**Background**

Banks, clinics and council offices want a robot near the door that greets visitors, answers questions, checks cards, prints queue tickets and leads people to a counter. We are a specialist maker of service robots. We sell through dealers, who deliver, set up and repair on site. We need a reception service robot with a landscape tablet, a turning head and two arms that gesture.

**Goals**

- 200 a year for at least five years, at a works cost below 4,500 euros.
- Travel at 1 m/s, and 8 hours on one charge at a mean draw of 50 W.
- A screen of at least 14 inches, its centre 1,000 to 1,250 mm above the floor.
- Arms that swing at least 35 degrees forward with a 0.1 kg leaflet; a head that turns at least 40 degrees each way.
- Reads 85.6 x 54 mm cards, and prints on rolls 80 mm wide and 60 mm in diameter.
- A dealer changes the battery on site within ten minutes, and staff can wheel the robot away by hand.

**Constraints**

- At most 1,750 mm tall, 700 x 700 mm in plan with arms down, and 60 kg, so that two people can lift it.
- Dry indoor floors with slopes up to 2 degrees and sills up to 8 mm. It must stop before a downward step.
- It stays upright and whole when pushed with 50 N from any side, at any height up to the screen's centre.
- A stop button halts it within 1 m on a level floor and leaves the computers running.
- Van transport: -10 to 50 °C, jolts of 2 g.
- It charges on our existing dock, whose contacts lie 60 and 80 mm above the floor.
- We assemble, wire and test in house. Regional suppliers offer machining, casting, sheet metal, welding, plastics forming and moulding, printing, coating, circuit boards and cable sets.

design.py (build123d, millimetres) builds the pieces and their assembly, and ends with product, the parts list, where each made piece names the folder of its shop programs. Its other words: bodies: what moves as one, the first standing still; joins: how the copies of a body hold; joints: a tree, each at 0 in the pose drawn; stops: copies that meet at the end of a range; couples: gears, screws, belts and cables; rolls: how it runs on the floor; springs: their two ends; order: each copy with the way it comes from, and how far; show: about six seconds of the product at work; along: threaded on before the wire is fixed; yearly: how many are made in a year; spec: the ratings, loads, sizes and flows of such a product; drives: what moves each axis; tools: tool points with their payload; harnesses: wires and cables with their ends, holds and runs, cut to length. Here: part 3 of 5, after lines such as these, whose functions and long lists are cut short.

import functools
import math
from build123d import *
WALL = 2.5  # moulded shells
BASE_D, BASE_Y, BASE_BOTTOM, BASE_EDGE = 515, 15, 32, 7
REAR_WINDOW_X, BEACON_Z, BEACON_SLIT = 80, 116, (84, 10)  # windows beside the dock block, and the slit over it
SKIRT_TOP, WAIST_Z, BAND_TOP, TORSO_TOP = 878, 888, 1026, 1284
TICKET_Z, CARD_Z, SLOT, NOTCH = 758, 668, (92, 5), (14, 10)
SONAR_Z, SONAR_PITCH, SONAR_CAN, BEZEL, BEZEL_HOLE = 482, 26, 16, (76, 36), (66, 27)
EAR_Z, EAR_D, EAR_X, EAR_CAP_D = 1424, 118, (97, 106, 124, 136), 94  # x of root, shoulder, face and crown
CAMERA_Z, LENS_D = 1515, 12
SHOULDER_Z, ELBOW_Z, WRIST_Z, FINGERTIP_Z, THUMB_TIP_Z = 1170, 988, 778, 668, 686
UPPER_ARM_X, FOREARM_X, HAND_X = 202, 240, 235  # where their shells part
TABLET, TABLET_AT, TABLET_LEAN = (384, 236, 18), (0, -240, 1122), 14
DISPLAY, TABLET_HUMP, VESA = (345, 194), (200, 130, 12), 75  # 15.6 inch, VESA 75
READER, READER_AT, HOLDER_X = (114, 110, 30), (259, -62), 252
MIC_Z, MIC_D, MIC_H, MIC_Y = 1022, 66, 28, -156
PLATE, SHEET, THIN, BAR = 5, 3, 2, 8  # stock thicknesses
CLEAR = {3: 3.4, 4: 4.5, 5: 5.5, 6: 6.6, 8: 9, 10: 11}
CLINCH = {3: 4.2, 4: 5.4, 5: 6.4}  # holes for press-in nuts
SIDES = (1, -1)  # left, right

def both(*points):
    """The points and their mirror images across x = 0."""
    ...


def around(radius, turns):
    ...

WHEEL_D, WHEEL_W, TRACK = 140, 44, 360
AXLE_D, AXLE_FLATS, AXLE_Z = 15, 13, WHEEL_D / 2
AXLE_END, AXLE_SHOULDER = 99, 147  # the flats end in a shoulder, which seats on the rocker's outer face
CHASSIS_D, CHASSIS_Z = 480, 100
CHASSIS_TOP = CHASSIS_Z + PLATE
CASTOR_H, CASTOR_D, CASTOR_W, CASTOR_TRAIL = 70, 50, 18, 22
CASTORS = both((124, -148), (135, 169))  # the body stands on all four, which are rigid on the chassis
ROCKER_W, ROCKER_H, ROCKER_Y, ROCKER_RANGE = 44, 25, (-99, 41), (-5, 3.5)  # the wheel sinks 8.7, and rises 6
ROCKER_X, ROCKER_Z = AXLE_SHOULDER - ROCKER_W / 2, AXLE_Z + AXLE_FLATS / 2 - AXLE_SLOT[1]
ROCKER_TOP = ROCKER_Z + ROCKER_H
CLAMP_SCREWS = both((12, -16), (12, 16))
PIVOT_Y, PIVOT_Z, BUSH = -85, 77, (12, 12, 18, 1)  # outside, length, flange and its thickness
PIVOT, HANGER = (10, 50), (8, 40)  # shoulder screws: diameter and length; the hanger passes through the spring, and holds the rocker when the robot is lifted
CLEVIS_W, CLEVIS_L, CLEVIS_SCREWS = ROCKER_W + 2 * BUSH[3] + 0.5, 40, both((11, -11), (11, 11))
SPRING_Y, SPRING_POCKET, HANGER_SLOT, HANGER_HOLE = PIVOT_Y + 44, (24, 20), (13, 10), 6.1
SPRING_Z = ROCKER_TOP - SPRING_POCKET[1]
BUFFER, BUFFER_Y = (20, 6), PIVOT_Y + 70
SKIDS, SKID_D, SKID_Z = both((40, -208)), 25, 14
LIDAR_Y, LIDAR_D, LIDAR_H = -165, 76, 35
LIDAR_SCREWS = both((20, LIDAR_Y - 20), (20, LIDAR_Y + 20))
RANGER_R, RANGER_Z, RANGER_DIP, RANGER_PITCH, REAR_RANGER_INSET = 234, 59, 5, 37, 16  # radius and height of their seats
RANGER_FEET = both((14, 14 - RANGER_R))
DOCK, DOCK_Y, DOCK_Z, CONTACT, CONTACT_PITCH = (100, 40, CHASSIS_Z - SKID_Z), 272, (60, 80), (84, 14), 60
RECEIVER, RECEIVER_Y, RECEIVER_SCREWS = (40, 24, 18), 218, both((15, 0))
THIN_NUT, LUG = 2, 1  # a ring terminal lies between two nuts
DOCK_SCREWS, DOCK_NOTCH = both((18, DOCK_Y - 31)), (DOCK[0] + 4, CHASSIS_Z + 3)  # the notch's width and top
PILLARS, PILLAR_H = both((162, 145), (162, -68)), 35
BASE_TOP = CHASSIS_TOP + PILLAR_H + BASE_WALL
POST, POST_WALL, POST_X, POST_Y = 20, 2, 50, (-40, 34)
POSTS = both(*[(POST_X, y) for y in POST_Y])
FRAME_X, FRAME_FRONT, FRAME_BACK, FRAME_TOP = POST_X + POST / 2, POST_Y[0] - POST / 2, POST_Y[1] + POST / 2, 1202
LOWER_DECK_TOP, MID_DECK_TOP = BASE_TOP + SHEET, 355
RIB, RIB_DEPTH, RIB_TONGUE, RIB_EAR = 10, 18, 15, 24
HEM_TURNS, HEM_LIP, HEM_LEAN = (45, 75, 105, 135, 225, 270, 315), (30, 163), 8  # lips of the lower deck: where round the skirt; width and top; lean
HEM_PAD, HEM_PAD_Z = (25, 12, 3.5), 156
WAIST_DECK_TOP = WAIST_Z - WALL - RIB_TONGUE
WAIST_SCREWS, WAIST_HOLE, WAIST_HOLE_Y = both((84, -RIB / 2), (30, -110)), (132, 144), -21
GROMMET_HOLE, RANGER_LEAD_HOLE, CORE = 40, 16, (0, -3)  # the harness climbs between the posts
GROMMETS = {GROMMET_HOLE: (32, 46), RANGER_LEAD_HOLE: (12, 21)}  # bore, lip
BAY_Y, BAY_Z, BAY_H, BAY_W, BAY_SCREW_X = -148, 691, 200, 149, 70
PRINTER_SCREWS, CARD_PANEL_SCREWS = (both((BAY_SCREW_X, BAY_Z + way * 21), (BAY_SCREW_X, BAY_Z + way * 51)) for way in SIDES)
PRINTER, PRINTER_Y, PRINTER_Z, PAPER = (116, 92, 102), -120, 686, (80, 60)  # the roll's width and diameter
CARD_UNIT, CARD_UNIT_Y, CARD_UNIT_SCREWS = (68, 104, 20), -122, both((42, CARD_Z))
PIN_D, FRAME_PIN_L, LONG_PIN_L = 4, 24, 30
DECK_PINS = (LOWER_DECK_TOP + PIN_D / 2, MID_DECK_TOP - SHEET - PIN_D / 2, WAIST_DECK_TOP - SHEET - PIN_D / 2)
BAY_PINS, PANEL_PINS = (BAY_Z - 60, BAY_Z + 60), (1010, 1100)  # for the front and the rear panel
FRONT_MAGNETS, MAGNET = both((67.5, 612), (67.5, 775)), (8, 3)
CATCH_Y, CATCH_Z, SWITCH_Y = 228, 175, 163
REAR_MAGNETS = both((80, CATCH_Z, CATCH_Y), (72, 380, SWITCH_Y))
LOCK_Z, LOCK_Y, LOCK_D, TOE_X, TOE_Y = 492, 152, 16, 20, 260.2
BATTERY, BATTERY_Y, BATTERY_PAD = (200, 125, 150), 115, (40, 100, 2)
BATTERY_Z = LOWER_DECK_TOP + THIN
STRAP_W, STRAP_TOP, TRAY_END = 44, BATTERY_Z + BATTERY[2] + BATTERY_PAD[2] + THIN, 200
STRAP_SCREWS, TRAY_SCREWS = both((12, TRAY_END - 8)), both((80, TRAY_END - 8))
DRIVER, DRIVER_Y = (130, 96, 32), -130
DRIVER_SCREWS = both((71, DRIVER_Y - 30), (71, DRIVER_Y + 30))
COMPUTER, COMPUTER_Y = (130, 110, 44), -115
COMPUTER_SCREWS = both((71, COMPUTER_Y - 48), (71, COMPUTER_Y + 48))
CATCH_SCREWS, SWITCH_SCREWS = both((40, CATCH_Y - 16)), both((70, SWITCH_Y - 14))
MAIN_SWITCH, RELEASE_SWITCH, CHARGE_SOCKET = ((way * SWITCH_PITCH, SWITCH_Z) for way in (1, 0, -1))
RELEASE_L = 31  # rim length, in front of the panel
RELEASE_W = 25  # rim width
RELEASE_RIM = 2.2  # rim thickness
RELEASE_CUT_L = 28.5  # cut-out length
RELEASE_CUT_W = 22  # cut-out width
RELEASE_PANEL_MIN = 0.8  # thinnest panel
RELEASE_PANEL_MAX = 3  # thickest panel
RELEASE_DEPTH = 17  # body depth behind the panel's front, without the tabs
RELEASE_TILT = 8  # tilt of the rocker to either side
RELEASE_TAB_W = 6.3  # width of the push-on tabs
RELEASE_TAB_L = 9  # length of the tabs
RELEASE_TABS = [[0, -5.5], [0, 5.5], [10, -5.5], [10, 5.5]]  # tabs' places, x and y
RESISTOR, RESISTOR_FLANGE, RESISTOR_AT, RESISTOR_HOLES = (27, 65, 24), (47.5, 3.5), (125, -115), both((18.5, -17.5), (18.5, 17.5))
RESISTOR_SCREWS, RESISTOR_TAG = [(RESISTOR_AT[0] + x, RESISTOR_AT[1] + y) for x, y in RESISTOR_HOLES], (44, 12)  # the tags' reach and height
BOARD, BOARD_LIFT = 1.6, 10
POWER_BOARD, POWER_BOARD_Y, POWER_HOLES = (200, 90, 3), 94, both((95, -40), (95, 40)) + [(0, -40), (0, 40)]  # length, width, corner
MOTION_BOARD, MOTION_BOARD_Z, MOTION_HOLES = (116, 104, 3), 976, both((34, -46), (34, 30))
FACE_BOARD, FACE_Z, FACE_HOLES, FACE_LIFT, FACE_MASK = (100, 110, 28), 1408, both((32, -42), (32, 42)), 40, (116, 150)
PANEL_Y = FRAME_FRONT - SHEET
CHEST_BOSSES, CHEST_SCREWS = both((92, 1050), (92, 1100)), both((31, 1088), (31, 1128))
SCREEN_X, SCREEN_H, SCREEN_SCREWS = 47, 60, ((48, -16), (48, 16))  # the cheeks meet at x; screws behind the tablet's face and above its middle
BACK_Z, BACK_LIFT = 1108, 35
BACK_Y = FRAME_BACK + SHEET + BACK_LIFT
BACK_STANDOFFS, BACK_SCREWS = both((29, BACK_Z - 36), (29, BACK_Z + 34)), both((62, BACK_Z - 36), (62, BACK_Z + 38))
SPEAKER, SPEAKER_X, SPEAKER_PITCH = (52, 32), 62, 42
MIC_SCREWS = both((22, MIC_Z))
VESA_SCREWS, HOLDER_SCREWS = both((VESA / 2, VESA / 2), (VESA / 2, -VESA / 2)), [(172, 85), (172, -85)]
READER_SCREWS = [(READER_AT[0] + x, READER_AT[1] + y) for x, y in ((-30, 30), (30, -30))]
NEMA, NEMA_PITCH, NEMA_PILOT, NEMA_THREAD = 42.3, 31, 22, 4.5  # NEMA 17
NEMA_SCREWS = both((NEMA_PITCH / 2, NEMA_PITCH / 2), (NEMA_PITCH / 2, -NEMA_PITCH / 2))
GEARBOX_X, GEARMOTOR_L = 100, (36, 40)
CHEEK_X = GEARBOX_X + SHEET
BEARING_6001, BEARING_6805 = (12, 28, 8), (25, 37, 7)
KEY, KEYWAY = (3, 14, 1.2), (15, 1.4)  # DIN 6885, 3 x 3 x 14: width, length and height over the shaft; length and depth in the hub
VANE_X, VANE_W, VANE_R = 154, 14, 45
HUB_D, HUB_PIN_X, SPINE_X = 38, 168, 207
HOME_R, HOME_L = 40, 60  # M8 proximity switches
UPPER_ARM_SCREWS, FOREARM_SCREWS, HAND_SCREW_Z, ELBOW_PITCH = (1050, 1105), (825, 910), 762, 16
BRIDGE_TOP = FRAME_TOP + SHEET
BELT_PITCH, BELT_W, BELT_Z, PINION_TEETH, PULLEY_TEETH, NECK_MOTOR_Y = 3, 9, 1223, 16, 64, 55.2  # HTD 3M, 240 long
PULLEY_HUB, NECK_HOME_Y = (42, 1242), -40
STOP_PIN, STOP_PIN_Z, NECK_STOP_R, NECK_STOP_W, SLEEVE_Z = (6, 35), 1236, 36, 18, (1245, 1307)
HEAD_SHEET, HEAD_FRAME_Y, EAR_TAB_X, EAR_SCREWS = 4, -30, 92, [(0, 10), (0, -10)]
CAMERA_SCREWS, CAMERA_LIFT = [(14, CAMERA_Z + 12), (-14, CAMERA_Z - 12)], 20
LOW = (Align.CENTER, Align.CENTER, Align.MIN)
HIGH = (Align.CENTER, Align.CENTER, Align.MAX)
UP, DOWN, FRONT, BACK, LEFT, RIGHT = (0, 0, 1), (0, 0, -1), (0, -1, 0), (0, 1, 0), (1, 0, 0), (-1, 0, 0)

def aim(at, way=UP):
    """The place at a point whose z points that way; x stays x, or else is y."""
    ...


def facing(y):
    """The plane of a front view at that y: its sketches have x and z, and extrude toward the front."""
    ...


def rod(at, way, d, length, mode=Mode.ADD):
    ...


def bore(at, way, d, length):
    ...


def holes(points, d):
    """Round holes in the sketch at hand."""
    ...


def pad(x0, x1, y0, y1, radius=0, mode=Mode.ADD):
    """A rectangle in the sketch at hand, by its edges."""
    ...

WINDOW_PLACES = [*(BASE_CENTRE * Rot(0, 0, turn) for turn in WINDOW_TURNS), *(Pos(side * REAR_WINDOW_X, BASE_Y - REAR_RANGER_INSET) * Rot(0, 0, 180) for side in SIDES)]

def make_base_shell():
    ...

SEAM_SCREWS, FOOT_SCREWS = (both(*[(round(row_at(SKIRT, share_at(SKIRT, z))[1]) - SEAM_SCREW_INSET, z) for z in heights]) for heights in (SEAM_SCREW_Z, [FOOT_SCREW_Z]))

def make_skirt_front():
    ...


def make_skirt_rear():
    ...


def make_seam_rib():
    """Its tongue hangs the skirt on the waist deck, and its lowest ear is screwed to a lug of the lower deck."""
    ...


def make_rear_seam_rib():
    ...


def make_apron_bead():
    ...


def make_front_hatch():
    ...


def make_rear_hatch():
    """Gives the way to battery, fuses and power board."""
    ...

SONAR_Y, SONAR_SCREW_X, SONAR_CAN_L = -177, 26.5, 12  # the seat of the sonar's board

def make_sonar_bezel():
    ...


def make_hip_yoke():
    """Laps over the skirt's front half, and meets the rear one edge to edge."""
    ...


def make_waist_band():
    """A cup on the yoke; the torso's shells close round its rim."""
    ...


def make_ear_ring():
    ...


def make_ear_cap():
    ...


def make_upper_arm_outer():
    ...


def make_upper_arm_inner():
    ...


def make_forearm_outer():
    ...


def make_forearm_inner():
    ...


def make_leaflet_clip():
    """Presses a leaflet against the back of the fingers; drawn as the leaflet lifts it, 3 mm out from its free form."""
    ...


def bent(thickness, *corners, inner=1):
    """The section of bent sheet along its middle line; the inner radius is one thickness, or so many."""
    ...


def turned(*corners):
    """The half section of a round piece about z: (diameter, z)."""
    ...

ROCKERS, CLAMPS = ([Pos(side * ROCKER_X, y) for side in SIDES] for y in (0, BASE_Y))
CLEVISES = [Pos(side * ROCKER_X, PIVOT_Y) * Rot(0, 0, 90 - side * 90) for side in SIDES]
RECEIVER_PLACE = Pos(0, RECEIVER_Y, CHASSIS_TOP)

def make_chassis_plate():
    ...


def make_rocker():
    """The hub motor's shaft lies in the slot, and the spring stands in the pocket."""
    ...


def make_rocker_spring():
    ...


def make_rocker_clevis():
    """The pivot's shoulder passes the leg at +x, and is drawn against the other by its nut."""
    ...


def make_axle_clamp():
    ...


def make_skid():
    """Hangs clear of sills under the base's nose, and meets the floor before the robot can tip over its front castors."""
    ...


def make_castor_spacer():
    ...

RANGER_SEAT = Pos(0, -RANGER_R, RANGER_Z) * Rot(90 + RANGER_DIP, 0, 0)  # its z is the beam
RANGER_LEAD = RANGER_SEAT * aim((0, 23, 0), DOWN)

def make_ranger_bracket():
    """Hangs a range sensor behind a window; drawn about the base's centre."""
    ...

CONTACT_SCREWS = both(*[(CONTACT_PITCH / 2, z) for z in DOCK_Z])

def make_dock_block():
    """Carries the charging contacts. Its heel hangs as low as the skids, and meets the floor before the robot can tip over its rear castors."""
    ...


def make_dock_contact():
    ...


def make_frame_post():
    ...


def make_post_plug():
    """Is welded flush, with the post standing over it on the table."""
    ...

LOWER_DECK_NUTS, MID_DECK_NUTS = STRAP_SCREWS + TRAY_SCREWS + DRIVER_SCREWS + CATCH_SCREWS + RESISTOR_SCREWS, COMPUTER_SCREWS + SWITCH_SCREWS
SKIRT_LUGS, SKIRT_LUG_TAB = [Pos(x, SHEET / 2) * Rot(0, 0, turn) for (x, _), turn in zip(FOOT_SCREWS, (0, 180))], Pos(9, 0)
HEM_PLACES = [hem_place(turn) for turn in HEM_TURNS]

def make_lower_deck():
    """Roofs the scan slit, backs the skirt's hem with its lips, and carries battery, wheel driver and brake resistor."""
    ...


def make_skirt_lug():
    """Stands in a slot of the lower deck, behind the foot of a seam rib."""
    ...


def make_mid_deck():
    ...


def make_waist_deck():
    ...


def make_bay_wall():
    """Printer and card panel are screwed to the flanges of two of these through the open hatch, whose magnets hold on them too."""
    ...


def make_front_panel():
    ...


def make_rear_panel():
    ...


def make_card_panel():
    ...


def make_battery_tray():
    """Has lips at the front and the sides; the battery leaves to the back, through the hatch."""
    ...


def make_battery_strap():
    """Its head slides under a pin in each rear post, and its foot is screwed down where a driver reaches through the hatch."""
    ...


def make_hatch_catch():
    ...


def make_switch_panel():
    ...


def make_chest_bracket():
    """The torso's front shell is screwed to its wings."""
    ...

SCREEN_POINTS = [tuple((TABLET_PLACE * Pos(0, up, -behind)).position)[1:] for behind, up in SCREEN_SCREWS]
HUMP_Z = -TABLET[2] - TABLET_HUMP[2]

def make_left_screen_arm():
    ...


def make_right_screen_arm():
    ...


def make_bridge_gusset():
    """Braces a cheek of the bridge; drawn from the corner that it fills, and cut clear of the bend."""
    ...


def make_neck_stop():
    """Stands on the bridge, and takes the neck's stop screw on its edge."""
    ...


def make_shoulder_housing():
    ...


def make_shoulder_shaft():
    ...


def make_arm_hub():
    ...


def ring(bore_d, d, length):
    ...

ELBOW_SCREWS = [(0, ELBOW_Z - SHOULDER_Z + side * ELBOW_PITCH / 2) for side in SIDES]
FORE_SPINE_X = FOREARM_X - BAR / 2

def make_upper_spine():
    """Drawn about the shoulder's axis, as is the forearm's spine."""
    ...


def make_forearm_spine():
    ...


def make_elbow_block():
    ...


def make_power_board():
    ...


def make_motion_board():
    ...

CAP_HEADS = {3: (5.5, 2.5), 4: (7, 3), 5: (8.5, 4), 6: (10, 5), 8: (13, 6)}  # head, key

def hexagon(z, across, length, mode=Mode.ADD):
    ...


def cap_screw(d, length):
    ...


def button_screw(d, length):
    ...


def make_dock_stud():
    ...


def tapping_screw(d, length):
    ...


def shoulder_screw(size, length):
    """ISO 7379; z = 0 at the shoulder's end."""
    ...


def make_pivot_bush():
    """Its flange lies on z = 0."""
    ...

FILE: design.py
def make_rocker_buffer():
    with BuildPart() as buffer:
        Cone(0.42 * BUFFER[0], BUFFER[0] / 2, BUFFER[1], align=HIGH)
    return buffer.part


@functools.cache
def spring_pin(length):
    """ISO 8752, as it sits in its hole; its slot is turned into the line of the load."""
    wall, taper, slot = 0.8, 0.75, 0.48
    with BuildPart() as part:
        with Locations((0, 0, -length / 2)):
            Cylinder(PIN_D / 2, length)
            chamfer(part.edges().filter_by(GeomType.CIRCLE), taper, wall / 2)
            Cylinder(PIN_D / 2 - wall, length, mode=Mode.SUBTRACT)
        with Locations((0, -PIN_D / 2, -length / 2)):
            Box(slot, PIN_D, length, mode=Mode.SUBTRACT)
    return part.part


@functools.cache
def nut(d, across, height):
    with BuildPart() as part:
        hexagon(0, across, height)
        Hole(d / 2)
    return part.part


@functools.cache
def clinch_nut(d):
    """Its shank lies in the sheet, below z = 0."""
    outside, height = {3: (6.3, 1.5), 4: (7.9, 2), 5: (8.7, 2)}[d]
    with BuildPart() as part:
        revolve(turned((d, -0.9), (CLINCH[d], -0.9), (CLINCH[d], 0), (outside, 0), (outside, height), (d, height)), axis=Axis.Z)
    return part.part


def make_pivot_nut():
    with BuildPart() as part:
        hexagon(0, 13, 6.8)
        Cylinder(5.7, 9.2, align=LOW)  # nylon collar
        Hole(8 / 2)
    return part.part


STUD, STANDOFF_THREAD = 6, {3: 7, 4: 10}


@functools.cache
def standoff(d, length):
    with BuildPart() as part:
        hexagon(0, CAP_HEADS[d][0], length)
        Cylinder(d / 2, STUD, align=HIGH)
        bore((0, 0, length), DOWN, d, STANDOFF_THREAD[d])
    return part.part


@functools.cache
def circlip(groove_d, width, lug):
    """Ring and lugs stand so far out from the groove's floor, or in from it if negative."""
    floor = groove_d / 2
    with BuildPart() as clip:
        for reach, start, arc in ((width, 10, 340), (lug, 10, 20), (lug, -30, 20)):
            with BuildSketch(Plane.XZ.rotated((0, 0, start))):
                pad(floor, floor + reach, 0, 1.2)
            revolve(axis=Axis.Z, revolution_arc=arc)
        with Locations(*around(floor + lug / 2, (-20, 20))):  # for the pliers
            Hole(1)
    return clip.part


@functools.cache
def grommet(panel, hole=GROMMET_HOLE):
    inside, lip = GROMMETS[hole]
    with BuildPart() as part:
        revolve(turned((inside, -2), (lip, -2), (lip, 0), (hole, 0), (hole, panel), (lip, panel), (lip, panel + 2), (inside, panel + 2)), axis=Axis.Z)
        fillet(part.edges().filter_by(GeomType.CIRCLE).filter_by(lambda edge: abs(edge.radius - hole / 2) > 1), 0.8)
    return part.part


def make_magnet():
    with BuildPart() as magnet:
        Cylinder(MAGNET[0] / 2, MAGNET[1], align=LOW)
    return magnet.part


# ---------------------------------------------------------------- bought drives
def make_hub_stator():
    """The fixed shaft with its two flats, and the wound stator; z is the distance from the robot's middle."""
    middle = TRACK / 2
    with BuildPart() as stator:
        rod((0, 0, AXLE_END), UP, AXLE_D, middle + 18 - AXLE_END)
        rod((0, 0, middle - 13), UP, 100, 26)
        with Locations(*[(0, side * (AXLE_FLATS / 2 + 2), AXLE_END) for side in SIDES]):
            Box(AXLE_D, 4, AXLE_SHOULDER - AXLE_END, align=LOW, mode=Mode.SUBTRACT)
    return stator.part


def make_hub_rotor():
    middle = TRACK / 2
    with BuildPart() as rotor:
        rod((0, 0, middle - WHEEL_W / 2), UP, 114, WHEEL_W)
        bore((0, 0, middle - 14), UP, 101.4, 28)
        bore((0, 0, middle - WHEEL_W / 2), UP, AXLE_D + 0.06, WHEEL_W / 2 + 18.2)
    return rotor.part


def make_tyre():
    with BuildPart() as tyre:
        rod((0, 0, (TRACK - WHEEL_W) / 2), UP, WHEEL_D, WHEEL_W)
        fillet(tyre.edges().filter_by(GeomType.CIRCLE), 8)
        bore((0, 0, 0), UP, 114, TRACK)
    return tyre.part


CASTOR_AXLE = (0, CASTOR_TRAIL, CASTOR_D / 2 - CASTOR_H)


def make_castor_head():
    with BuildPart() as head:
        revolve(turned((0, 15), (0, -14), (18, -14), (18, -12.1), (12, -12.1), (12, -4), (36, -4), (36, 0), (10, 0), (10, 15)), axis=Axis.Z)
    return head.part


def make_castor_fork():
    with BuildPart() as fork:
        with BuildSketch(Plane.YZ):
            Polygon((-12, -8), (-12, -14), (CASTOR_TRAIL - 5, CASTOR_AXLE[2] - 6), (CASTOR_TRAIL + 7, CASTOR_AXLE[2] - 4), (12, -8), align=None)
        extrude(amount=13, both=True)
        Box(22, 100, 200, mode=Mode.SUBTRACT)
        rod((0, 0, -4.05), DOWN, 36, 7.95)
        bore((0, 0, 0), DOWN, 12.1, 13)
        rod((-16, *CASTOR_AXLE[1:]), LEFT, 6, 32)
    return fork.part


def make_castor_wheel():
    with BuildPart() as wheel:
        rod((-CASTOR_W / 2, *CASTOR_AXLE[1:]), LEFT, CASTOR_D, CASTOR_W)
        fillet(wheel.edges().filter_by(GeomType.CIRCLE), 3)
        rod((-10.8, *CASTOR_AXLE[1:]), LEFT, 14, 21.6)
        bore((-11, *CASTOR_AXLE[1:]), LEFT, 6.2, 22)
    return wheel.part


@functools.cache
def stepper_case(lengths, shaft_d):
    """NEMA 17 stages behind the flange at z = 0, with a socket at +y of the last."""
    with BuildPart() as case:
        for k, length in enumerate(lengths):
            with BuildSketch(Plane.XY.offset(-sum(lengths[:k]))) as flange:
                Rectangle(NEMA, NEMA)
                chamfer(flange.vertices(), 4 + 2 * k)
            extrude(amount=-length)
        Cylinder(NEMA_PILOT / 2, 2, align=LOW)
        with Locations((0, NEMA / 2, 6 - sum(lengths))):
            Box(16, 10, 7)
        sockets(stepper_ports(sum(lengths)))
        bore((0, 0, 2), DOWN, shaft_d + 0.06, 22)
        bore((0, 0, -7.9), DOWN, 24.4, 16.2)  # room of the rotor or planet carrier
        for x, y in NEMA_SCREWS:
            bore((x, y, 0), DOWN, 3, NEMA_THREAD)
    return case.part


@functools.cache
def stepper_shaft(d, length, keyed=False):
    with BuildPart() as shaft:
        rod((0, 0, -8), UP, d - 0.02, length + 8)
        rod((0, 0, -8), DOWN, 24, 16)
        if keyed:
            with BuildSketch(facing(d / 2 + KEY[2])):
                with Locations((0, length - 1.5 - KEY[1] / 2)):
                    SlotOverall(KEY[1], KEY[0] - 0.02, rotation=90)
            extrude(amount=KEY[0])
        else:
            with Locations((0, d / 2, length)):  # flat
                Box(d, d / 5, length - 5, align=HIGH, mode=Mode.SUBTRACT)
    return shaft.part


def pulley_d(teeth):
    return teeth * BELT_PITCH / math.pi - 0.76


def pulley(teeth, bore_d, hub_d, hub_end, screw_d, screw_z, screw_ways):
    """HTD 3M, with the belt's middle at z = 0."""
    with BuildPart() as part:
        with BuildSketch():
            Circle(pulley_d(teeth) / 2)
            with PolarLocations(pulley_d(teeth) / 2 - 0.3, teeth):
                Circle(0.95, mode=Mode.SUBTRACT)
        extrude(amount=BELT_W / 2 + 0.5, both=True)
        for way in (UP, DOWN):
            rod((0, 0, way[2] * (BELT_W / 2 + 0.5)), way, pulley_d(teeth) + 3, 1)
        rod((0, 0, math.copysign(BELT_W / 2 + 1, hub_end)), UP if hub_end > 0 else DOWN, hub_d, abs(hub_end) - BELT_W / 2 - 1)
        Hole(bore_d / 2)
        for way in screw_ways:
            bore((0, 0, screw_z), way, screw_d, hub_d)
    return part.part


def make_neck_belt():  # its teeth are left off
    with BuildPart() as belt:
        with BuildSketch():
            for back, mode in ((1.25, Mode.ADD), (0, Mode.SUBTRACT)):
                large, small = pulley_d(PULLEY_TEETH) / 2 + back, pulley_d(PINION_TEETH) / 2 + back
                rise = math.degrees(math.asin((large - small) / NECK_MOTOR_Y))
                Circle(large, mode=mode)
                with Locations((0, NECK_MOTOR_Y)):
                    Circle(small, mode=mode)
                Polygon(*around(large, (180 - rise, rise)), *[(x, y + NECK_MOTOR_Y) for x, y in around(small, (rise, 180 - rise))], align=None, mode=mode)
        extrude(amount=BELT_W / 2, both=True)
    return belt.part


def make_home_switch():
    """Its sensing face is z = 0."""
    with BuildPart() as switch:
        Cylinder(8 / 2, HOME_L, align=HIGH)
    return switch.part


# ---------------------------------------------------------------- bought electric units
SOCKETS = {"USB-A": (13, 5.5, 12), "USB-B": (8.5, 7.8, 9), "RJ45": (12, 7, 13), "barrel": (6, 6, 10), "jack": (4, 4, 14), "XT60": (14, 7, 8),
           "Micro-Fit 2x5": (16.4, 7.4, 6), "JST XH 3": (10.2, 6, 5), "JST VH 2": (8.3, 8.9, 7), "JST PH 3": (8.2, 4.8, 4.5), "JST PH 4": (10.2, 4.8, 4.5),
           "JST PH 6": (14.2, 4.8, 4.5)}
# Each unit's sockets: kind, the middle of the mouth, and the way out
BATTERY_PORTS = {"out": ("XT60", (75, 42, BATTERY[2]), UP)}
DRIVER_PORTS = {"left": ("Micro-Fit 2x5", (24, 25, DRIVER[2]), UP), "right": ("Micro-Fit 2x5", (-24, 25, DRIVER[2]), UP),
                "supply": ("XT60", (0, 10, DRIVER[2]), UP), "bus": ("JST XH 3", (0, 38, DRIVER[2]), UP)}
COMPUTER_PORTS = {"supply": ("barrel", (-COMPUTER[0] / 2, 0, 18), RIGHT), "bus": ("JST XH 3", (-COMPUTER[0] / 2, 25, 18), RIGHT),
                  "lidar": ("USB-A", (COMPUTER[0] / 2, 36, 18), LEFT), "card": ("USB-A", (COMPUTER[0] / 2, 14, 18), LEFT),
                  "printer": ("USB-A", (COMPUTER[0] / 2, -8, 18), LEFT), "lan": ("RJ45", (0, COMPUTER[1] / 2, 26), BACK)}
PRINTER_PORTS = {"supply": ("JST VH 2", (-20, PRINTER[1] / 2, 50), BACK), "data": ("USB-B", (20, PRINTER[1] / 2, 50), BACK)}
CARD_UNIT_PORTS = {"data": ("USB-B", (20, CARD_UNIT[1] / 2, 0), BACK)}
TABLET_PORTS = {"supply": ("barrel", (12, -10, HUMP_Z), DOWN), "lan": ("RJ45", (0, 12, HUMP_Z), DOWN), "audio": ("jack", (-22, 12, HUMP_Z), DOWN),
                "camera": ("USB-A", (22, 12, HUMP_Z), DOWN), "mic": ("USB-A", (-12, -10, HUMP_Z), DOWN), "reader": ("USB-A", (TABLET_HUMP[0] / 2, -45, HUMP_Z + 5), LEFT)}
RANGER_PORTS = {"out": ("JST PH 3", (0, 11, 5), BACK)}
BACK_PORTS = {"out": ("JST PH 4", (0, 0, -7), DOWN)}  # sonar, camera, microphone, dock receiver


def stepper_ports(length):
    return {"out": ("JST PH 6", (0, NEMA / 2 + 5, 6 - length), BACK)}


def sockets(ports):
    for kind, at, way in ports.values():
        with Locations(aim(at, way)):
            Box(*SOCKETS[kind], align=HIGH, mode=Mode.SUBTRACT)


def back_socket():
    Box(12, 6.5, 7, align=HIGH)
    sockets(BACK_PORTS)


def make_battery():
    with BuildPart() as battery:
        Box(*BATTERY, align=LOW)
        fillet(battery.edges(), 4)
        sockets(BATTERY_PORTS)
    return battery.part


def make_battery_pad():
    """Drawn as the strap squeezes it."""
    with BuildPart() as foam:
        Box(*BATTERY_PAD, align=LOW)
    return foam.part


def make_hem_pad():
    """Drawn as the skirt squeezes it."""
    with BuildPart() as foam:
        Box(*HEM_PAD, align=LOW)
    return foam.part


def make_brake_resistor():
    """Lies on heat paste; the lower deck is its heat sink."""
    reach, height = RESISTOR_TAG
    with BuildPart() as resistor:
        with BuildSketch():
            Rectangle(RESISTOR_FLANGE[0], RESISTOR[1])
            holes(RESISTOR_HOLES, CLEAR[4])
        extrude(amount=RESISTOR_FLANGE[1])
        Box(*RESISTOR, align=LOW)
        with Locations(*[(x, 0, RESISTOR[2]) for x in range(-9, 10, 6)]):
            Box(3, RESISTOR[1], 3, align=HIGH, mode=Mode.SUBTRACT)
        with Locations((0, 0, height)):
            Box(5, 2 * reach, 1.5, align=HIGH)
    return resistor.part


def flanged_unit(sizes, screws, y, ports, fins):
    with BuildPart() as unit:
        with BuildSketch():
            Rectangle(sizes[0] + 24, sizes[1])
            holes([(x, screw_y - y) for x, screw_y in screws], CLEAR[4])
        extrude(amount=THIN)
        Box(*sizes, align=LOW)
        with Locations(*[(x, 0, sizes[2]) for x in fins]):
            Box(4, sizes[1], 7, align=HIGH, mode=Mode.SUBTRACT)
        sockets(ports)
    return unit.part


def make_wheel_driver():
    return flanged_unit(DRIVER, DRIVER_SCREWS, DRIVER_Y, DRIVER_PORTS, (-58, -50, -42, 42, 50, 58))


def make_computer():
    return flanged_unit(COMPUTER, COMPUTER_SCREWS, COMPUTER_Y, COMPUTER_PORTS, range(-56, 57, 8))


DOOR, MOUTH = (92, 6), 3  # the paper door's width and thickness; the ticket leaves over its top edge
DOOR_HINGE = (0, (DOOR[1] - PRINTER[1]) / 2, 5)


def make_ticket_printer():
    """A panel printer with head and cutter over the paper bay; the roll is dropped in from the front."""
    front, mouth = -PRINTER[1] / 2, TICKET_Z - PRINTER_Z + MOUTH / 2
    with BuildPart() as printer:
        Box(*PRINTER, align=LOW)
        with BuildSketch(facing(BAY_Y - PRINTER_Y)):
            pad(-BAY_W / 2, BAY_W / 2, 14, 68, 3)
            holes([(x, z - PRINTER_Z) for x, z in PRINTER_SCREWS], CLEAR[4])
        extrude(amount=THIN)
        for width, floor, depth in ((DOOR[0] + 1, 0, DOOR[1] + 2), (PAPER[0] + 2, 8, PAPER[1] + 14)):
            with BuildSketch(facing(front)):
                pad(-width / 2, width / 2, floor, mouth)
            extrude(amount=-depth, mode=Mode.SUBTRACT)
        for way in (LEFT, RIGHT):
            bore(DOOR_HINGE, way, 4.1, DOOR[0] / 2 + 6.2)
        sockets(PRINTER_PORTS)
    return printer.part


def make_printer_door():
    with BuildPart() as door:
        with BuildSketch(facing(-PRINTER[1] / 2)):
            pad(-DOOR[0] / 2, DOOR[0] / 2, 2, TICKET_Z - PRINTER_Z - MOUTH / 2)
        extrude(amount=-DOOR[1])
        for way in (LEFT, RIGHT):
            rod(DOOR_HINGE, way, 4, DOOR[0] / 2 + 6)
    return door.part


def make_card_unit():
    """Takes an ID-1 card by its 54 mm edge; a quarter of the card stays outside the hatch."""
    front = -CARD_UNIT[1] / 2
    with BuildPart() as reader:
        Box(*CARD_UNIT)
        with BuildSketch(facing(BAY_Y - THIN - CARD_UNIT_Y)):
            RectangleRounded(CARD_UNIT[0] + 30, CARD_UNIT[2], 3)
            holes([(x, 0) for x, _ in CARD_UNIT_SCREWS], CLEAR[4])
        extrude(amount=THIN)
        for depth, sizes in ((0, (62, 10)), (8, (54.6, 1.2)), (57, (54.6, 1.2))):
            with BuildSketch(facing(front + depth)):
                Rectangle(*sizes)
        loft(ruled=True, mode=Mode.SUBTRACT)
        sockets(CARD_UNIT_PORTS)
    return reader.part


def make_dock_receiver():
    """Two eyes that look back for the beams of the charging dock."""
    with BuildPart() as receiver:
        Box(*RECEIVER, align=LOW)
        for side in SIDES:
            rod((side * 8, RECEIVER[1] / 2, BEACON_Z - CHASSIS_TOP), BACK, 6, 3)
        for x, y in RECEIVER_SCREWS:
            bore((x, y, 0), UP, 3, 6)
        back_socket()
    return receiver.part


def make_lidar():
    with BuildPart() as lidar:
        revolve(turned((0, 0), (LIDAR_D, 0), (LIDAR_D, 17), (LIDAR_D - 8, 17), (LIDAR_D - 8, 18), (LIDAR_D - 3, 18), (LIDAR_D - 3, LIDAR_H - 2), (LIDAR_D - 7, LIDAR_H), (0, LIDAR_H)), axis=Axis.Z)
        for x, y in LIDAR_SCREWS:
            bore((x, y - LIDAR_Y, 0), UP, 3, 6)
    return lidar.part


def make_range_sensor():
    with BuildPart() as sensor:
        with BuildSketch():
            SlotCenterToCenter(RANGER_PITCH, 7.5)
            holes(both((RANGER_PITCH / 2, 0)), CLEAR[3])
        extrude(amount=1.5)
        Box(29.5, 13, 7, align=LOW)
        Box(29.5, 8.4, 13.5, align=LOW)
        with Locations((0, 7, 5)):
            Box(10, 8, 6.5)
        sockets(RANGER_PORTS)
    return sensor.part


def make_sonar():
    with BuildPart() as sonar:
        with BuildSketch():
            SlotOverall(BEZEL_HOLE[0] - 5, 22)
            holes(both((SONAR_SCREW_X, 0)), 3.2)
        extrude(amount=-BOARD)
        for side in SIDES:
            rod((side * SONAR_PITCH / 2, 0, 0), UP, SONAR_CAN, SONAR_CAN_L)
            bore((side * SONAR_PITCH / 2, 0, SONAR_CAN_L), DOWN, SONAR_CAN - 3, 1)
        back_socket()
    return sonar.part


def make_camera():
    with BuildPart() as camera:
        with BuildSketch():
            RectangleRounded(35, 31, 3)
            holes([(x, z - CAMERA_Z) for x, z in CAMERA_SCREWS], CLEAR[3])
        extrude(amount=BOARD)
        Box(16, 16, 12, align=LOW)
        Cylinder(LENS_D / 2, 36, align=LOW)
        back_socket()
    return camera.part


def make_microphone():
    with BuildPart() as microphone:
        Cylinder(MIC_D / 2, MIC_H, align=LOW)
        fillet(microphone.edges().sort_by(Axis.Z)[-1], 8)
        for x, y in around(20, range(0, 360, 60)):
            bore((x, y, MIC_H), DOWN, 2.5, 2)
        for x, _ in MIC_SCREWS:
            bore((x, 0, 0), UP, 3, 8)
        back_socket()
    return microphone.part


def make_tablet():
    with BuildPart() as tablet:
        with BuildSketch():
            RectangleRounded(*TABLET[:2], 9)
        extrude(amount=-TABLET[2])
        fillet(tablet.edges().filter_by(Axis.Z, reverse=True), 2.5)
        with BuildSketch(Plane.XY.offset(HUMP_Z)):
            RectangleRounded(*TABLET_HUMP[:2], 8)
        extrude(amount=TABLET_HUMP[2])
        Box(DISPLAY[0] + 2.2, DISPLAY[1] + 2.2, 1.5, align=HIGH, mode=Mode.SUBTRACT)
        for points, z in ((VESA_SCREWS, HUMP_Z), (HOLDER_SCREWS, -TABLET[2])):
            for x, y in points:
                bore((x, y, z), UP, 4, 8)
        sockets(TABLET_PORTS)
    return tablet.part


def make_display():
    with BuildPart() as display:
        Box(*DISPLAY, 1.5, align=HIGH)
    return display.part

def make_card_reader():
    with BuildPart() as reader:
        with BuildSketch(Plane.XY.offset(-TABLET[2])):
            with Locations(READER_AT):
                RectangleRounded(*READER[:2], 7)
        extrude(amount=READER[2])
        fillet(reader.edges().group_by(Axis.Z)[-1], 3)
        for x, y in READER_SCREWS:
            bore((x, y, -TABLET[2]), UP, 4, 8)
    return reader.part


SPEAKER_TAGS = (0, -20, -10)


def make_speaker():
    width, depth = SPEAKER
    with BuildPart() as speaker:
        with BuildSketch():
            RectangleRounded(width, width, 5)
            holes(GridLocations(SPEAKER_PITCH, SPEAKER_PITCH, 2, 2).local_locations, 3.6)
        extrude(amount=-THIN)
        revolve(turned((0, -THIN), (0, -depth), (36, -depth), (36, -16), (26, -16), (width - 5, -THIN)), axis=Axis.Z)
        Cone(8, width / 2 - 5, 9, align=HIGH, mode=Mode.SUBTRACT)
        with Locations(SPEAKER_TAGS):
            Box(16, 5, 2, align=(Align.CENTER, Align.MIN, Align.CENTER))
    return speaker.part


STOP_DEPTH = 34


def make_stop_button():
    with BuildPart() as button:
        revolve(turned((0, -STOP_DEPTH), (20, -STOP_DEPTH), (20, -13), (22, -13), (22, 0), (29.5, 0), (29.5, 11), (0, 11)), axis=Axis.Z)
    return button.part


def make_stop_mushroom():
    with BuildPart() as mushroom:
        revolve(turned((0, 11), (22, 11), (22, 22), (40, 26), (40, 34), (30, 38), (0, 39)), axis=Axis.Z)
    return mushroom.part


def make_main_switch():
    with BuildPart() as switch:
        Box(21, 15, 2, align=LOW)
        Box(16.6, 10, 5, align=LOW)
        Box(19, 12.7, 11, align=HIGH)
        with Locations((0, 0, -THIN)):  # barbs
            Box(20.2, 5, 2, align=HIGH)
        with Locations(*both((3.5, 0, -11))):
            Box(0.8, 4.8, 6.1, align=HIGH)
    return switch.part


def make_release_housing():
    with BuildPart() as housing:
        with Locations((0, 0, RELEASE_RIM / 2)):
            Box(RELEASE_L, RELEASE_W, RELEASE_RIM)
        fillet(housing.edges().filter_by(Axis.Z), 1)
        chamfer(housing.faces().sort_by(Axis.Z)[-1].edges(), 0.5)
        with Locations((0, 0, -RELEASE_DEPTH / 2)):
            Box(RELEASE_CUT_L - 0.3, RELEASE_CUT_W - 0.3, RELEASE_DEPTH)
        with BuildSketch(Plane.XZ):  # snap wedges at both ends; their slopes take every panel thickness
            end = RELEASE_CUT_L / 2 - 0.2
            Polygon((end, -RELEASE_PANEL_MIN), (end + 0.75, -RELEASE_PANEL_MAX - 0.4), (end, -RELEASE_DEPTH * 0.65), align=None)
            mirror(about=Plane.YZ)
        extrude(amount=RELEASE_CUT_W * 0.22, both=True)
        with Locations((0, 0, -2.5 - RELEASE_L / 10)):  # well for the rocker
            Box(RELEASE_CUT_L - 2.3, RELEASE_CUT_W - 1.7, RELEASE_L, align=(Align.CENTER, Align.CENTER, Align.MIN), mode=Mode.SUBTRACT)
        with Locations(Location((0, 0, RELEASE_RIM / 2), (90, 0, 0))):
            Cylinder(0.65, RELEASE_CUT_W - 0.8, mode=Mode.SUBTRACT)  # the rocker's pivots snap in here
        with Locations(*[(x, y, -RELEASE_DEPTH - RELEASE_TAB_L / 2) for x, y in RELEASE_TABS]):
            Box(0.8, RELEASE_TAB_W, RELEASE_TAB_L)
        with Locations(*[Location((x, y, -RELEASE_DEPTH - RELEASE_TAB_L * 0.6), (0, 90, 0)) for x, y in RELEASE_TABS]):
            Cylinder(RELEASE_TAB_W / 7, 2, mode=Mode.SUBTRACT)
    return housing.part


def make_release_rocker():
    r, slope = RELEASE_CUT_L / 2 - 1.3, math.tan(math.radians(RELEASE_TILT))
    top = RELEASE_RIM / 2 + 0.3  # height of the V's bottom above the pivot
    with BuildPart() as level:
        with BuildSketch(Plane.XZ):
            Circle(r)
            Polygon((0, top), (r, top + r * slope), (r, -2), (-r, -2), (-r, top + r * slope), align=None, mode=Mode.INTERSECT)
        extrude(amount=RELEASE_CUT_W / 2 - 1, both=True)
        with Locations(Location((0, 0, 0), (90, 0, 0))):
            Cylinder(0.6, RELEASE_CUT_W - 0.9)
        with BuildSketch(Plane(Location((0.55 * r, 0, top + 0.55 * r * slope), (0, -RELEASE_TILT, 0)))):
            Rectangle(r * 0.4, 0.6)  # I: on
        extrude(amount=-0.2, mode=Mode.SUBTRACT)
        with BuildSketch(Plane(Location((-0.55 * r, 0, top + 0.55 * r * slope), (0, RELEASE_TILT, 0)))):
            Circle(r * 0.2)  # O: off
            Circle(r * 0.2 - 0.5, mode=Mode.SUBTRACT)
        extrude(amount=-0.2, mode=Mode.SUBTRACT)
    with BuildPart() as rocker:  # drawn off, its O end pressed
        with Locations(Location((0, 0, RELEASE_RIM / 2), (0, -RELEASE_TILT, 0))):
            add(level.part)
    return rocker.part


def make_charge_socket():
    with BuildPart() as socket:
        revolve(turned((0, -13), (6.5, -13), (6.5, -8), (8, -8), (8, 0), (10, 0), (10, 2), (5.6, 2), (5.6, -7.5), (2, -7.5), (2, 1), (0, 1)), axis=Axis.Z)
    return socket.part


LOCK_L, CAM_Z = 16, -16.2


def make_lock_barrel():
    with BuildPart() as barrel:
        with BuildSketch():
            Circle(LOCK_D / 2)
            Rectangle(LOCK_D - 3, LOCK_D, mode=Mode.INTERSECT)
        extrude(amount=-LOCK_L)
        Cylinder(10, 3, align=LOW)
        Hole(11.1 / 2)
    return barrel.part


def make_lock_plug():
    with BuildPart() as plug:
        rod((0, 0, 3), DOWN, 11, 3 - CAM_Z)
        Box(7, 7, THIN - CAM_Z - 0.2, align=HIGH)
        Box(1.6, 8, 8, mode=Mode.SUBTRACT)  # keyway
        bore((0, 0, CAM_Z - THIN), UP, 4, 10)
    return plug.part


def make_lock_cam():
    """Cranked, so that it bears behind the skirt's wall."""
    z = CAM_Z - THIN / 2
    with BuildPart() as cam:
        extrude(Plane.YZ * bent(THIN, (8, z), (-16, z), (-26, -3.2), (-37, -3.2)), amount=8, both=True)
        Box(7.1, 7.1, 60, mode=Mode.SUBTRACT)
    return cam.part


# ---------------------------------------------------------------- places
def sideways(side, y, z):
    """The place whose z runs out to that side from the robot's middle, and whose y is up."""
    return Plane((0, y, z), x_dir=(0, side, 0), z_dir=(side, 0, 0)).location


def on_deck(points, z, way=UP):
    return [aim((x, y, z), way) for x, y in points]


def on_wall(points, y, way):
    return [aim((x, y, z), way) for x, z in points]


def through_post(post, z, way):
    """The place of a pin that ends flush on one side of a post, and stands out that way."""
    return aim(Vector(*post, z) - Vector(way) * POST / 2, tuple(-Vector(way)))


def within(places, inner):
    return [place * spot for place in places for spot in inner]


AXLES = [sideways(side, BASE_Y, AXLE_Z) for side in SIDES]
PIVOTS = [sideways(side, PIVOT_Y, PIVOT_Z) * Pos(0, 0, ROCKER_X) for side in SIDES]
SHOULDERS = [sideways(side, 0, SHOULDER_Z) for side in SIDES]
EARS = [sideways(side, 0, EAR_Z) for side in SIDES]
UPPER_ARMS, FOREARMS, HANDS = ([Pos(side * x, 0, 0) * Rot(0, 0, side * 90) for side in SIDES] for x in (UPPER_ARM_X, FOREARM_X, HAND_X))
DECKS = (BASE_TOP, MID_DECK_TOP - SHEET, WAIST_DECK_TOP - SHEET)
POWER_POINTS = [(x, POWER_BOARD_Y + y) for x, y in POWER_HOLES]
MOTION_POINTS = [(x, MOTION_BOARD_Z + y) for x, y in MOTION_HOLES]
MOTION_Y, FACE_Y, CAMERA_Y = PANEL_Y - BOARD_LIFT, HEAD_FRAME_Y - FACE_LIFT, HEAD_FRAME_Y - CAMERA_LIFT
MASK_Y = FACE_Y - BOARD - BOARD_LIFT
RANGER_PLACES = within(WINDOW_PLACES, [RANGER_SEAT])
FRAME_PINS = [*((k, z, (SIDES[k % 2], 0, 0)) for heights, posts in ((DECK_PINS, 4), (BAY_PINS, 2)) for z in heights for k in range(posts)),
              *((k, PANEL_PINS[k // 2], (FRONT, BACK)[k // 2]) for k in range(4))]  # post, height and way
BAY_SCREWS = sorted(PRINTER_SCREWS + CARD_PANEL_SCREWS, reverse=True)
BATTERY_PLACE, DRIVER_PLACE, COMPUTER_PLACE = Pos(0, BATTERY_Y, BATTERY_Z), Pos(0, DRIVER_Y, LOWER_DECK_TOP), Pos(0, COMPUTER_Y, MID_DECK_TOP)
PRINTER_PLACE, CARD_UNIT_PLACE = Pos(0, PRINTER_Y, PRINTER_Z), Pos(0, CARD_UNIT_Y, CARD_Z)
SONAR_PLACE, MIC_PLACE, CAMERA_PLACE = aim((0, SONAR_Y, SONAR_Z), FRONT), aim((0, MIC_Y, MIC_Z), FRONT), aim((0, CAMERA_Y, CAMERA_Z), FRONT)
LOCK_PLACE, STOP_PLACE = aim((0, LOCK_Y, LOCK_Z), BACK), aim((0, BACK_Y + SHEET, BACK_Z), BACK)
SWITCH_PLACE, SOCKET_PLACE = on_wall((MAIN_SWITCH, CHARGE_SOCKET), SWITCH_Y, BACK)
RELEASE_PLACE = on_wall([RELEASE_SWITCH], SWITCH_Y, BACK)[0] * Rot(0, 0, -90)
RESISTOR_PLACE = Pos(*RESISTOR_AT, LOWER_DECK_TOP)
SPEAKER_PLACES = on_wall(both((SPEAKER_X, BACK_Z)), BACK_Y, BACK)
GEARMOTOR_PLACES = within(SHOULDERS, [Pos(0, 0, GEARBOX_X) * Rot(0, 0, 180)])
NECK_MOTOR_PLACE = Pos(0, NECK_MOTOR_Y, BRIDGE_TOP) * Rot(0, 0, -90)
HOME_PLACES = [*within(SHOULDERS, [Pos(0, -HOME_R, VANE_X - 1)]), Pos(0, NECK_HOME_Y, STOP_PIN_Z - STOP_PIN[0] / 2 - 1)]
HOME_NUTS = [*within(SHOULDERS, [aim((0, -HOME_R, CHEEK_X)), aim((0, -HOME_R, GEARBOX_X), DOWN)]), aim((0, NECK_HOME_Y, BRIDGE_TOP)), aim((0, NECK_HOME_Y, FRAME_TOP), DOWN)]
LIVE_STUDS, LUG_Y = {"plus": 3, "minus": 2}, DOCK_Y - DOCK[1] - THIN_NUT
ELBOW_PLACES = on_deck(ELBOW_SCREWS, SPINE_X, DOWN) + on_deck(ELBOW_SCREWS, FORE_SPINE_X + BAR)
ARM_SHELL_PLACES = [aim((0, z - SHOULDER_Z, x - WALL), DOWN) for heights, x in ((UPPER_ARM_SCREWS, SPINE_X), (FOREARM_SCREWS, FORE_SPINE_X)) for z in heights]
RACES = {BEARING_6001: (17.1, 17.7), BEARING_6805: (28.8, 29.4)}  # where the balls run; balls and seals are left off


def inner_ring(bearing):
    return ring(bearing[0], RACES[bearing][0], bearing[2])


def outer_ring(bearing):
    return ring(RACES[bearing][1], *bearing[1:])


if __name__ == "__main__":
    rocker, axle_clamp, hub_stator, hub_rotor, tyre = make_rocker(), make_axle_clamp(), make_hub_stator(), make_hub_rotor(), make_tyre()
    rocker_clevis, rocker_buffer, rocker_spring, pivot_bush, pivot_nut = make_rocker_clevis(), make_rocker_buffer(), make_rocker_spring(), make_pivot_bush(), make_pivot_nut()
    castor_head, castor_fork, castor_wheel, castor_spacer, skid = make_castor_head(), make_castor_fork(), make_castor_wheel(), make_castor_spacer(), make_skid()
    ranger_bracket, range_sensor, dock_contact, skirt_lug, hem_pad = make_ranger_bracket(), make_range_sensor(), make_dock_contact(), make_skirt_lug(), make_hem_pad()
    frame_post, post_plug, bay_wall, seam_rib, magnet, speaker = make_frame_post(), make_post_plug(), make_bay_wall(), make_seam_rib(), make_magnet(), make_speaker()
    shoulder_housing, shoulder_shaft, arm_hub, home_switch = make_shoulder_housing(), make_shoulder_shaft(), make_arm_hub(), make_home_switch()
    rear_seam_rib, bridge_gusset, neck_stop, dock_stud = make_rear_seam_rib(), make_bridge_gusset(), make_neck_stop(), make_dock_stud()
    upper_spine, forearm_spine, elbow_block, ear_ring, ear_cap = make_upper_spine(), make_forearm_spine(), make_elbow_block(), make_ear_ring(), make_ear_cap()
    upper_arm_outer, upper_arm_inner, forearm_outer, forearm_inner = make_upper_arm_outer(), make_upper_arm_inner(), make_forearm_outer(), make_forearm_inner()
    leaflet_clip = make_leaflet_clip()
    assembly = Compound(children=[
        Pos(0, 0, CHASSIS_Z) * make_chassis_plate(),  # Chassis plate-1
        *[place * rocker_clevis for place in CLEVISES],  # Rocker clevis
        *[place * cap_screw(5, 8) for place in within(CLEVISES, on_deck(CLEVIS_SCREWS, CHASSIS_Z - SHEET, DOWN))],  # Clevis screw
        *[place * rocker for place in ROCKERS],  # Rocker
        *[place * aim((0, 0, side * ROCKER_W / 2), (0, 0, side)) * pivot_bush for place in PIVOTS for side in SIDES],  # Pivot bush
        *[place * aim((0, BUFFER_Y, ROCKER_TOP), DOWN) * rocker_buffer for place in ROCKERS],  # Rocker buffer
        *[place * Pos(0, SPRING_Y, SPRING_Z) * rocker_spring for place in ROCKERS],  # Rocker spring
        *[place * aim((0, SPRING_Y, CHASSIS_Z), DOWN) * shoulder_screw(*HANGER) for place in ROCKERS],  # Hanger screw
        *[place * Pos(0, SPRING_Y, CHASSIS_TOP) * nut(6, 10, 5.2) for place in ROCKERS],  # Hanger nut
        *[place * Pos(0, 0, -CLEVIS_W / 2) * shoulder_screw(*PIVOT) for place in PIVOTS],  # Pivot screw
        *[place * aim((0, 0, -CLEVIS_W / 2 - SHEET), DOWN) * pivot_nut for place in PIVOTS],  # Pivot nut
        *[place * Pos(0, 0, AXLE_Z - AXLE_FLATS / 2 - BAR) * axle_clamp for place in CLAMPS],  # Axle clamp
        *[place * cap_screw(6, 25) for place in within(CLAMPS, on_deck(CLAMP_SCREWS, AXLE_Z - AXLE_FLATS / 2 - BAR, DOWN))],  # Axle screw
        *[place * hub_stator for place in AXLES],  # Hub motor stator
        *[place * hub_rotor for place in AXLES],  # Hub motor rotor
        *[place * tyre for place in AXLES],  # Tyre
        *[place * castor_head for place in on_deck(CASTORS, CASTOR_H)],  # Castor head
        *[place * castor_fork for place in on_deck(CASTORS, CASTOR_H)],  # Castor fork
        *[place * castor_wheel for place in on_deck(CASTORS, CASTOR_H)],  # Castor wheel
        *[place * castor_spacer for place in on_deck(CASTORS, CASTOR_H)],  # Castor spacer
        *[place * button_screw(10, 16) for place in on_deck(CASTORS, CHASSIS_TOP)],  # Castor screw
        *[place * skid for place in on_deck(SKIDS, 0)],  # Skid
        *[place * button_screw(10, 16) for place in on_deck(SKIDS, CHASSIS_TOP)],  # Skid screw
        *[place * ranger_bracket for place in WINDOW_PLACES],  # Ranger bracket
        *[place * clinch_nut(3) for place in within(RANGER_PLACES, on_deck(both((RANGER_PITCH / 2, 0)), -THIN, DOWN))],  # Ranger bracket nut
        *[place * RANGER_LEAD * grommet(THIN, RANGER_LEAD_HOLE) for place in WINDOW_PLACES],  # Ranger grommet
        *[place * cap_screw(4, 8) for place in within(WINDOW_PLACES, on_deck(RANGER_FEET, CHASSIS_Z - THIN, DOWN))],  # Ranger bracket screw
        *[place * range_sensor for place in RANGER_PLACES],  # Range sensor
        *[place * cap_screw(3, 6) for place in within(RANGER_PLACES, on_deck(both((RANGER_PITCH / 2, 0)), 1.5))],  # Ranger screw
        Location() * make_dock_block(),  # Dock block-1
        *[place * cap_screw(6, 25) for place in on_deck(DOCK_SCREWS, CHASSIS_TOP)],  # Dock block screw
        *[aim((0, DOCK_Y, z), BACK) * dock_contact for z in DOCK_Z],  # Dock contact
        *[place * dock_stud for place in on_wall(CONTACT_SCREWS, DOCK_Y + SHEET, BACK)],  # Dock stud
        *[place * nut(4, 7, THIN_NUT) for place in on_wall(CONTACT_SCREWS, DOCK_Y - DOCK[1], FRONT)],  # Dock nut
        *[aim((x, LUG_Y - LUG * (n in LIVE_STUDS.values()), z), FRONT) * nut(4, 7, 3.2) for n, (x, z) in enumerate(CONTACT_SCREWS, 1)],  # Dock lock nut
        RECEIVER_PLACE * make_dock_receiver(),  # Dock receiver-1
        *[RECEIVER_PLACE * place * cap_screw(3, 10) for place in on_deck(RECEIVER_SCREWS, -PLATE, DOWN)],  # Receiver screw
        Pos(0, LIDAR_Y, CHASSIS_TOP) * make_lidar(),  # Lidar-1
        *[place * cap_screw(3, 10) for place in on_deck(LIDAR_SCREWS, CHASSIS_Z, DOWN)],  # Lidar screw
        *[place * standoff(4, PILLAR_H) for place in on_deck(PILLARS, CHASSIS_TOP)],  # Base standoff
        Pos(*CORE, CHASSIS_Z) * grommet(PLATE),  # Chassis grommet-1
        Location() * make_base_shell(),  # Base shell-1
        *[place * frame_post for place in on_deck(POSTS, CHASSIS_TOP)],  # Frame post
        *[place * post_plug for place in on_deck(POSTS, CHASSIS_TOP) + on_deck(POSTS, FRAME_TOP - BAR)],  # Post plug
        *[through_post(POSTS[k], z, way) * spring_pin(FRAME_PIN_L) for k, z, way in FRAME_PINS],  # Frame pin
        *[through_post(post, STRAP_TOP + PIN_D / 2, BACK) * spring_pin(LONG_PIN_L) for post in POSTS[2:]],  # Strap pin
        Pos(0, 0, DECKS[0]) * make_lower_deck(),  # Lower deck-1
        *[place * Pos(0, 0, LOWER_DECK_TOP) * skirt_lug for place in SKIRT_LUGS],  # Skirt lug
        *[place * Pos(0, 0, HEM_PAD_Z) * Rot(HEM_LEAN - 90, 0, 0) * hem_pad for place in HEM_PLACES],  # Hem pad
        Pos(0, 0, DECKS[1]) * make_mid_deck(),  # Mid deck-1
        Pos(0, 0, DECKS[2]) * make_waist_deck(),  # Waist deck-1
        *[Pos(0, 0, BAY_Z) * Rot(0, turn, 0) * bay_wall for turn in (0, 180)],  # Bay wall
        aim((0, FRAME_FRONT, 0), FRONT) * make_front_panel(),  # Front panel-1
        aim((0, FRAME_BACK + SHEET, 0), FRONT) * make_rear_panel(),  # Rear panel-1
        *[place * clinch_nut(4) for place in on_deck(LOWER_DECK_NUTS, DECKS[0], DOWN)],  # Lower deck nut
        *[place * clinch_nut(4) for place in on_deck(MID_DECK_NUTS, DECKS[1], DOWN)],  # Mid deck nut
        *[place * clinch_nut(4) for place in on_deck(WAIST_SCREWS, DECKS[2], DOWN)],  # Waist deck nut
        *[place * clinch_nut(5) for place in on_wall(CHEST_SCREWS, FRAME_FRONT, BACK)],  # Front panel nut
        *[place * clinch_nut(4) for place in on_wall(BACK_STANDOFFS, FRAME_BACK, FRONT)],  # Rear panel nut
        *[place * clinch_nut(4) for place in on_wall(BAY_SCREWS, BAY_Y + THIN, BACK)],  # Bay wall nut
        *[place * cap_screw(8, 16) for place in on_deck(POSTS, CHASSIS_Z, DOWN) + on_deck(POSTS, BRIDGE_TOP)],  # Frame screw
        *[place * cap_screw(4, 12) for place in on_deck(PILLARS, LOWER_DECK_TOP)],  # Deck screw
        *[Pos(*CORE, z) * grommet(SHEET) for z in DECKS],  # Deck grommet
        Pos(0, 0, LOWER_DECK_TOP) * make_battery_tray(),  # Battery tray-1
        *[place * button_screw(4, 8) for place in on_deck(TRAY_SCREWS, BATTERY_Z)],  # Tray screw
        BATTERY_PLACE * make_battery(),  # Battery-1
        BATTERY_PLACE * Pos(0, 0, BATTERY[2]) * make_battery_pad(),  # Battery pad-1
        Location() * make_battery_strap(),  # Battery strap-1
        *[place * cap_screw(4, 10) for place in on_deck(STRAP_SCREWS, BATTERY_Z + THIN)],  # Strap screw
        DRIVER_PLACE * make_wheel_driver(),  # Wheel driver-1
        COMPUTER_PLACE * make_computer(),  # Computer-1
        *[place * cap_screw(4, 8) for place in on_deck(DRIVER_SCREWS, LOWER_DECK_TOP + THIN) + on_deck(COMPUTER_SCREWS, MID_DECK_TOP + THIN)],  # Unit screw
        RESISTOR_PLACE * make_brake_resistor(),  # Brake resistor-1
        *[place * cap_screw(4, 10) for place in on_deck(RESISTOR_SCREWS, LOWER_DECK_TOP + RESISTOR_FLANGE[1])],  # Resistor screw
        Pos(0, 0, LOWER_DECK_TOP) * make_hatch_catch(),  # Hatch catch-1
        Location() * make_switch_panel(),  # Switch panel-1
        *[place * cap_screw(4, 8) for place in on_deck(CATCH_SCREWS, LOWER_DECK_TOP + THIN) + on_deck(SWITCH_SCREWS, MID_DECK_TOP + THIN)],  # Bracket screw
        SWITCH_PLACE * make_main_switch(),  # Main switch-1
        RELEASE_PLACE * make_release_housing(),  # Release switch-1
        RELEASE_PLACE * make_release_rocker(),  # Release switch rocker-1
        SOCKET_PLACE * make_charge_socket(),  # Charge socket-1
        SOCKET_PLACE * aim((0, 0, -THIN), DOWN) * nut(8, 13, 4),  # Socket nut-1
        *[place * standoff(3, BOARD_LIFT) for place in on_deck(POWER_POINTS, MID_DECK_TOP)],  # Power board standoff
        Pos(0, POWER_BOARD_Y, MID_DECK_TOP + BOARD_LIFT) * make_power_board(),  # Power board-1
        *[place * cap_screw(3, 6) for place in on_deck(POWER_POINTS, MID_DECK_TOP + BOARD_LIFT + BOARD)],  # Power board screw
        *[place * standoff(3, BOARD_LIFT) for place in on_wall(MOTION_POINTS, PANEL_Y, FRONT)],  # Motion board standoff
        aim((0, MOTION_Y, MOTION_BOARD_Z), FRONT) * make_motion_board(),  # Motion board-1
        *[place * cap_screw(3, 6) for place in on_wall(MOTION_POINTS, MOTION_Y - BOARD, FRONT)],  # Motion board screw
        PRINTER_PLACE * make_ticket_printer(),  # Ticket printer-1
        PRINTER_PLACE * make_printer_door(),  # Printer door-1
        aim((0, BAY_Y, 0), FRONT) * make_card_panel(),  # Card panel-1
        *[place * clinch_nut(4) for place in on_wall(CARD_UNIT_SCREWS, BAY_Y, BACK)],  # Card panel nut
        CARD_UNIT_PLACE * make_card_unit(),  # Card unit-1
        *[place * cap_screw(4, 8) for place in on_wall(CARD_UNIT_SCREWS, BAY_Y - 2 * THIN, FRONT)],  # Card unit screw
        *[place * cap_screw(4, 8) for place in on_wall(BAY_SCREWS, BAY_Y - THIN, FRONT)],  # Bay screw
        Location() * make_skirt_front(),  # Skirt front-1
        Location() * make_skirt_rear(),  # Skirt rear-1
        *[Pos(0, -RIB / 2) * Rot(0, 0, turn) * seam_rib for turn in (0, 180)],  # Seam rib
        *[Pos(0, RIB / 2) * Rot(0, 0, turn) * rear_seam_rib for turn in (0, 180)],  # Rear seam rib
        *[place * tapping_screw(4.2, 19) for place in on_wall(SEAM_SCREWS, RIB, BACK)],  # Seam screw
        *[place * tapping_screw(4.2, 16) for place in on_wall(FOOT_SCREWS, SHEET, BACK)],  # Skirt lug screw
        Location() * make_apron_bead(),  # Apron bead-1
        Location() * make_sonar_bezel(),  # Sonar bezel-1
        SONAR_PLACE * make_sonar(),  # Sonar-1
        *[place * tapping_screw(2.9, 9.5) for place in on_wall(both((SONAR_SCREW_X, SONAR_Z)), SONAR_Y + BOARD, BACK)],  # Sonar screw
        Location() * make_front_hatch(),  # Front hatch-1
        Location() * make_rear_hatch(),  # Rear hatch-1
        *[place * magnet for place in on_wall(FRONT_MAGNETS, BAY_Y, FRONT) + [aim((x, y, z), BACK) for x, z, y in REAR_MAGNETS]],  # Magnet
        LOCK_PLACE * make_lock_barrel(),  # Lock barrel-1
        LOCK_PLACE * aim((0, 0, -WALL), DOWN) * nut(LOCK_D, 19, 2.5),  # Lock nut-1
        LOCK_PLACE * make_lock_plug(),  # Lock plug-1
        LOCK_PLACE * make_lock_cam(),  # Lock cam-1
        LOCK_PLACE * aim((0, 0, CAM_Z - THIN), DOWN) * ring(4.3, 12, 1),  # Lock washer-1
        LOCK_PLACE * aim((0, 0, CAM_Z - THIN - 1), DOWN) * button_screw(4, 8),  # Lock screw-1
        Location() * make_hip_yoke(),  # Hip yoke-1
        Location() * make_waist_band(),  # Waist band-1
        *[place * ring(4.3, 8, RIB_TONGUE) for place in on_deck(WAIST_SCREWS[2:], WAIST_DECK_TOP)],  # Waist spacer
        *[place * cap_screw(4, 25) for place in on_deck(WAIST_SCREWS, WAIST_Z + WALL)],  # Waist screw
        Location() * make_chest_bracket(),  # Chest bracket-1
        Location() * make_left_screen_arm(),  # Left screen arm-1
        Location() * make_right_screen_arm(),  # Right screen arm-1
        *[aim((side * (SCREEN_X - SHEET), y, z), (-side, 0, 0)) * clinch_nut(4) for side in SIDES for y, z in SCREEN_POINTS],  # Screen arm nut
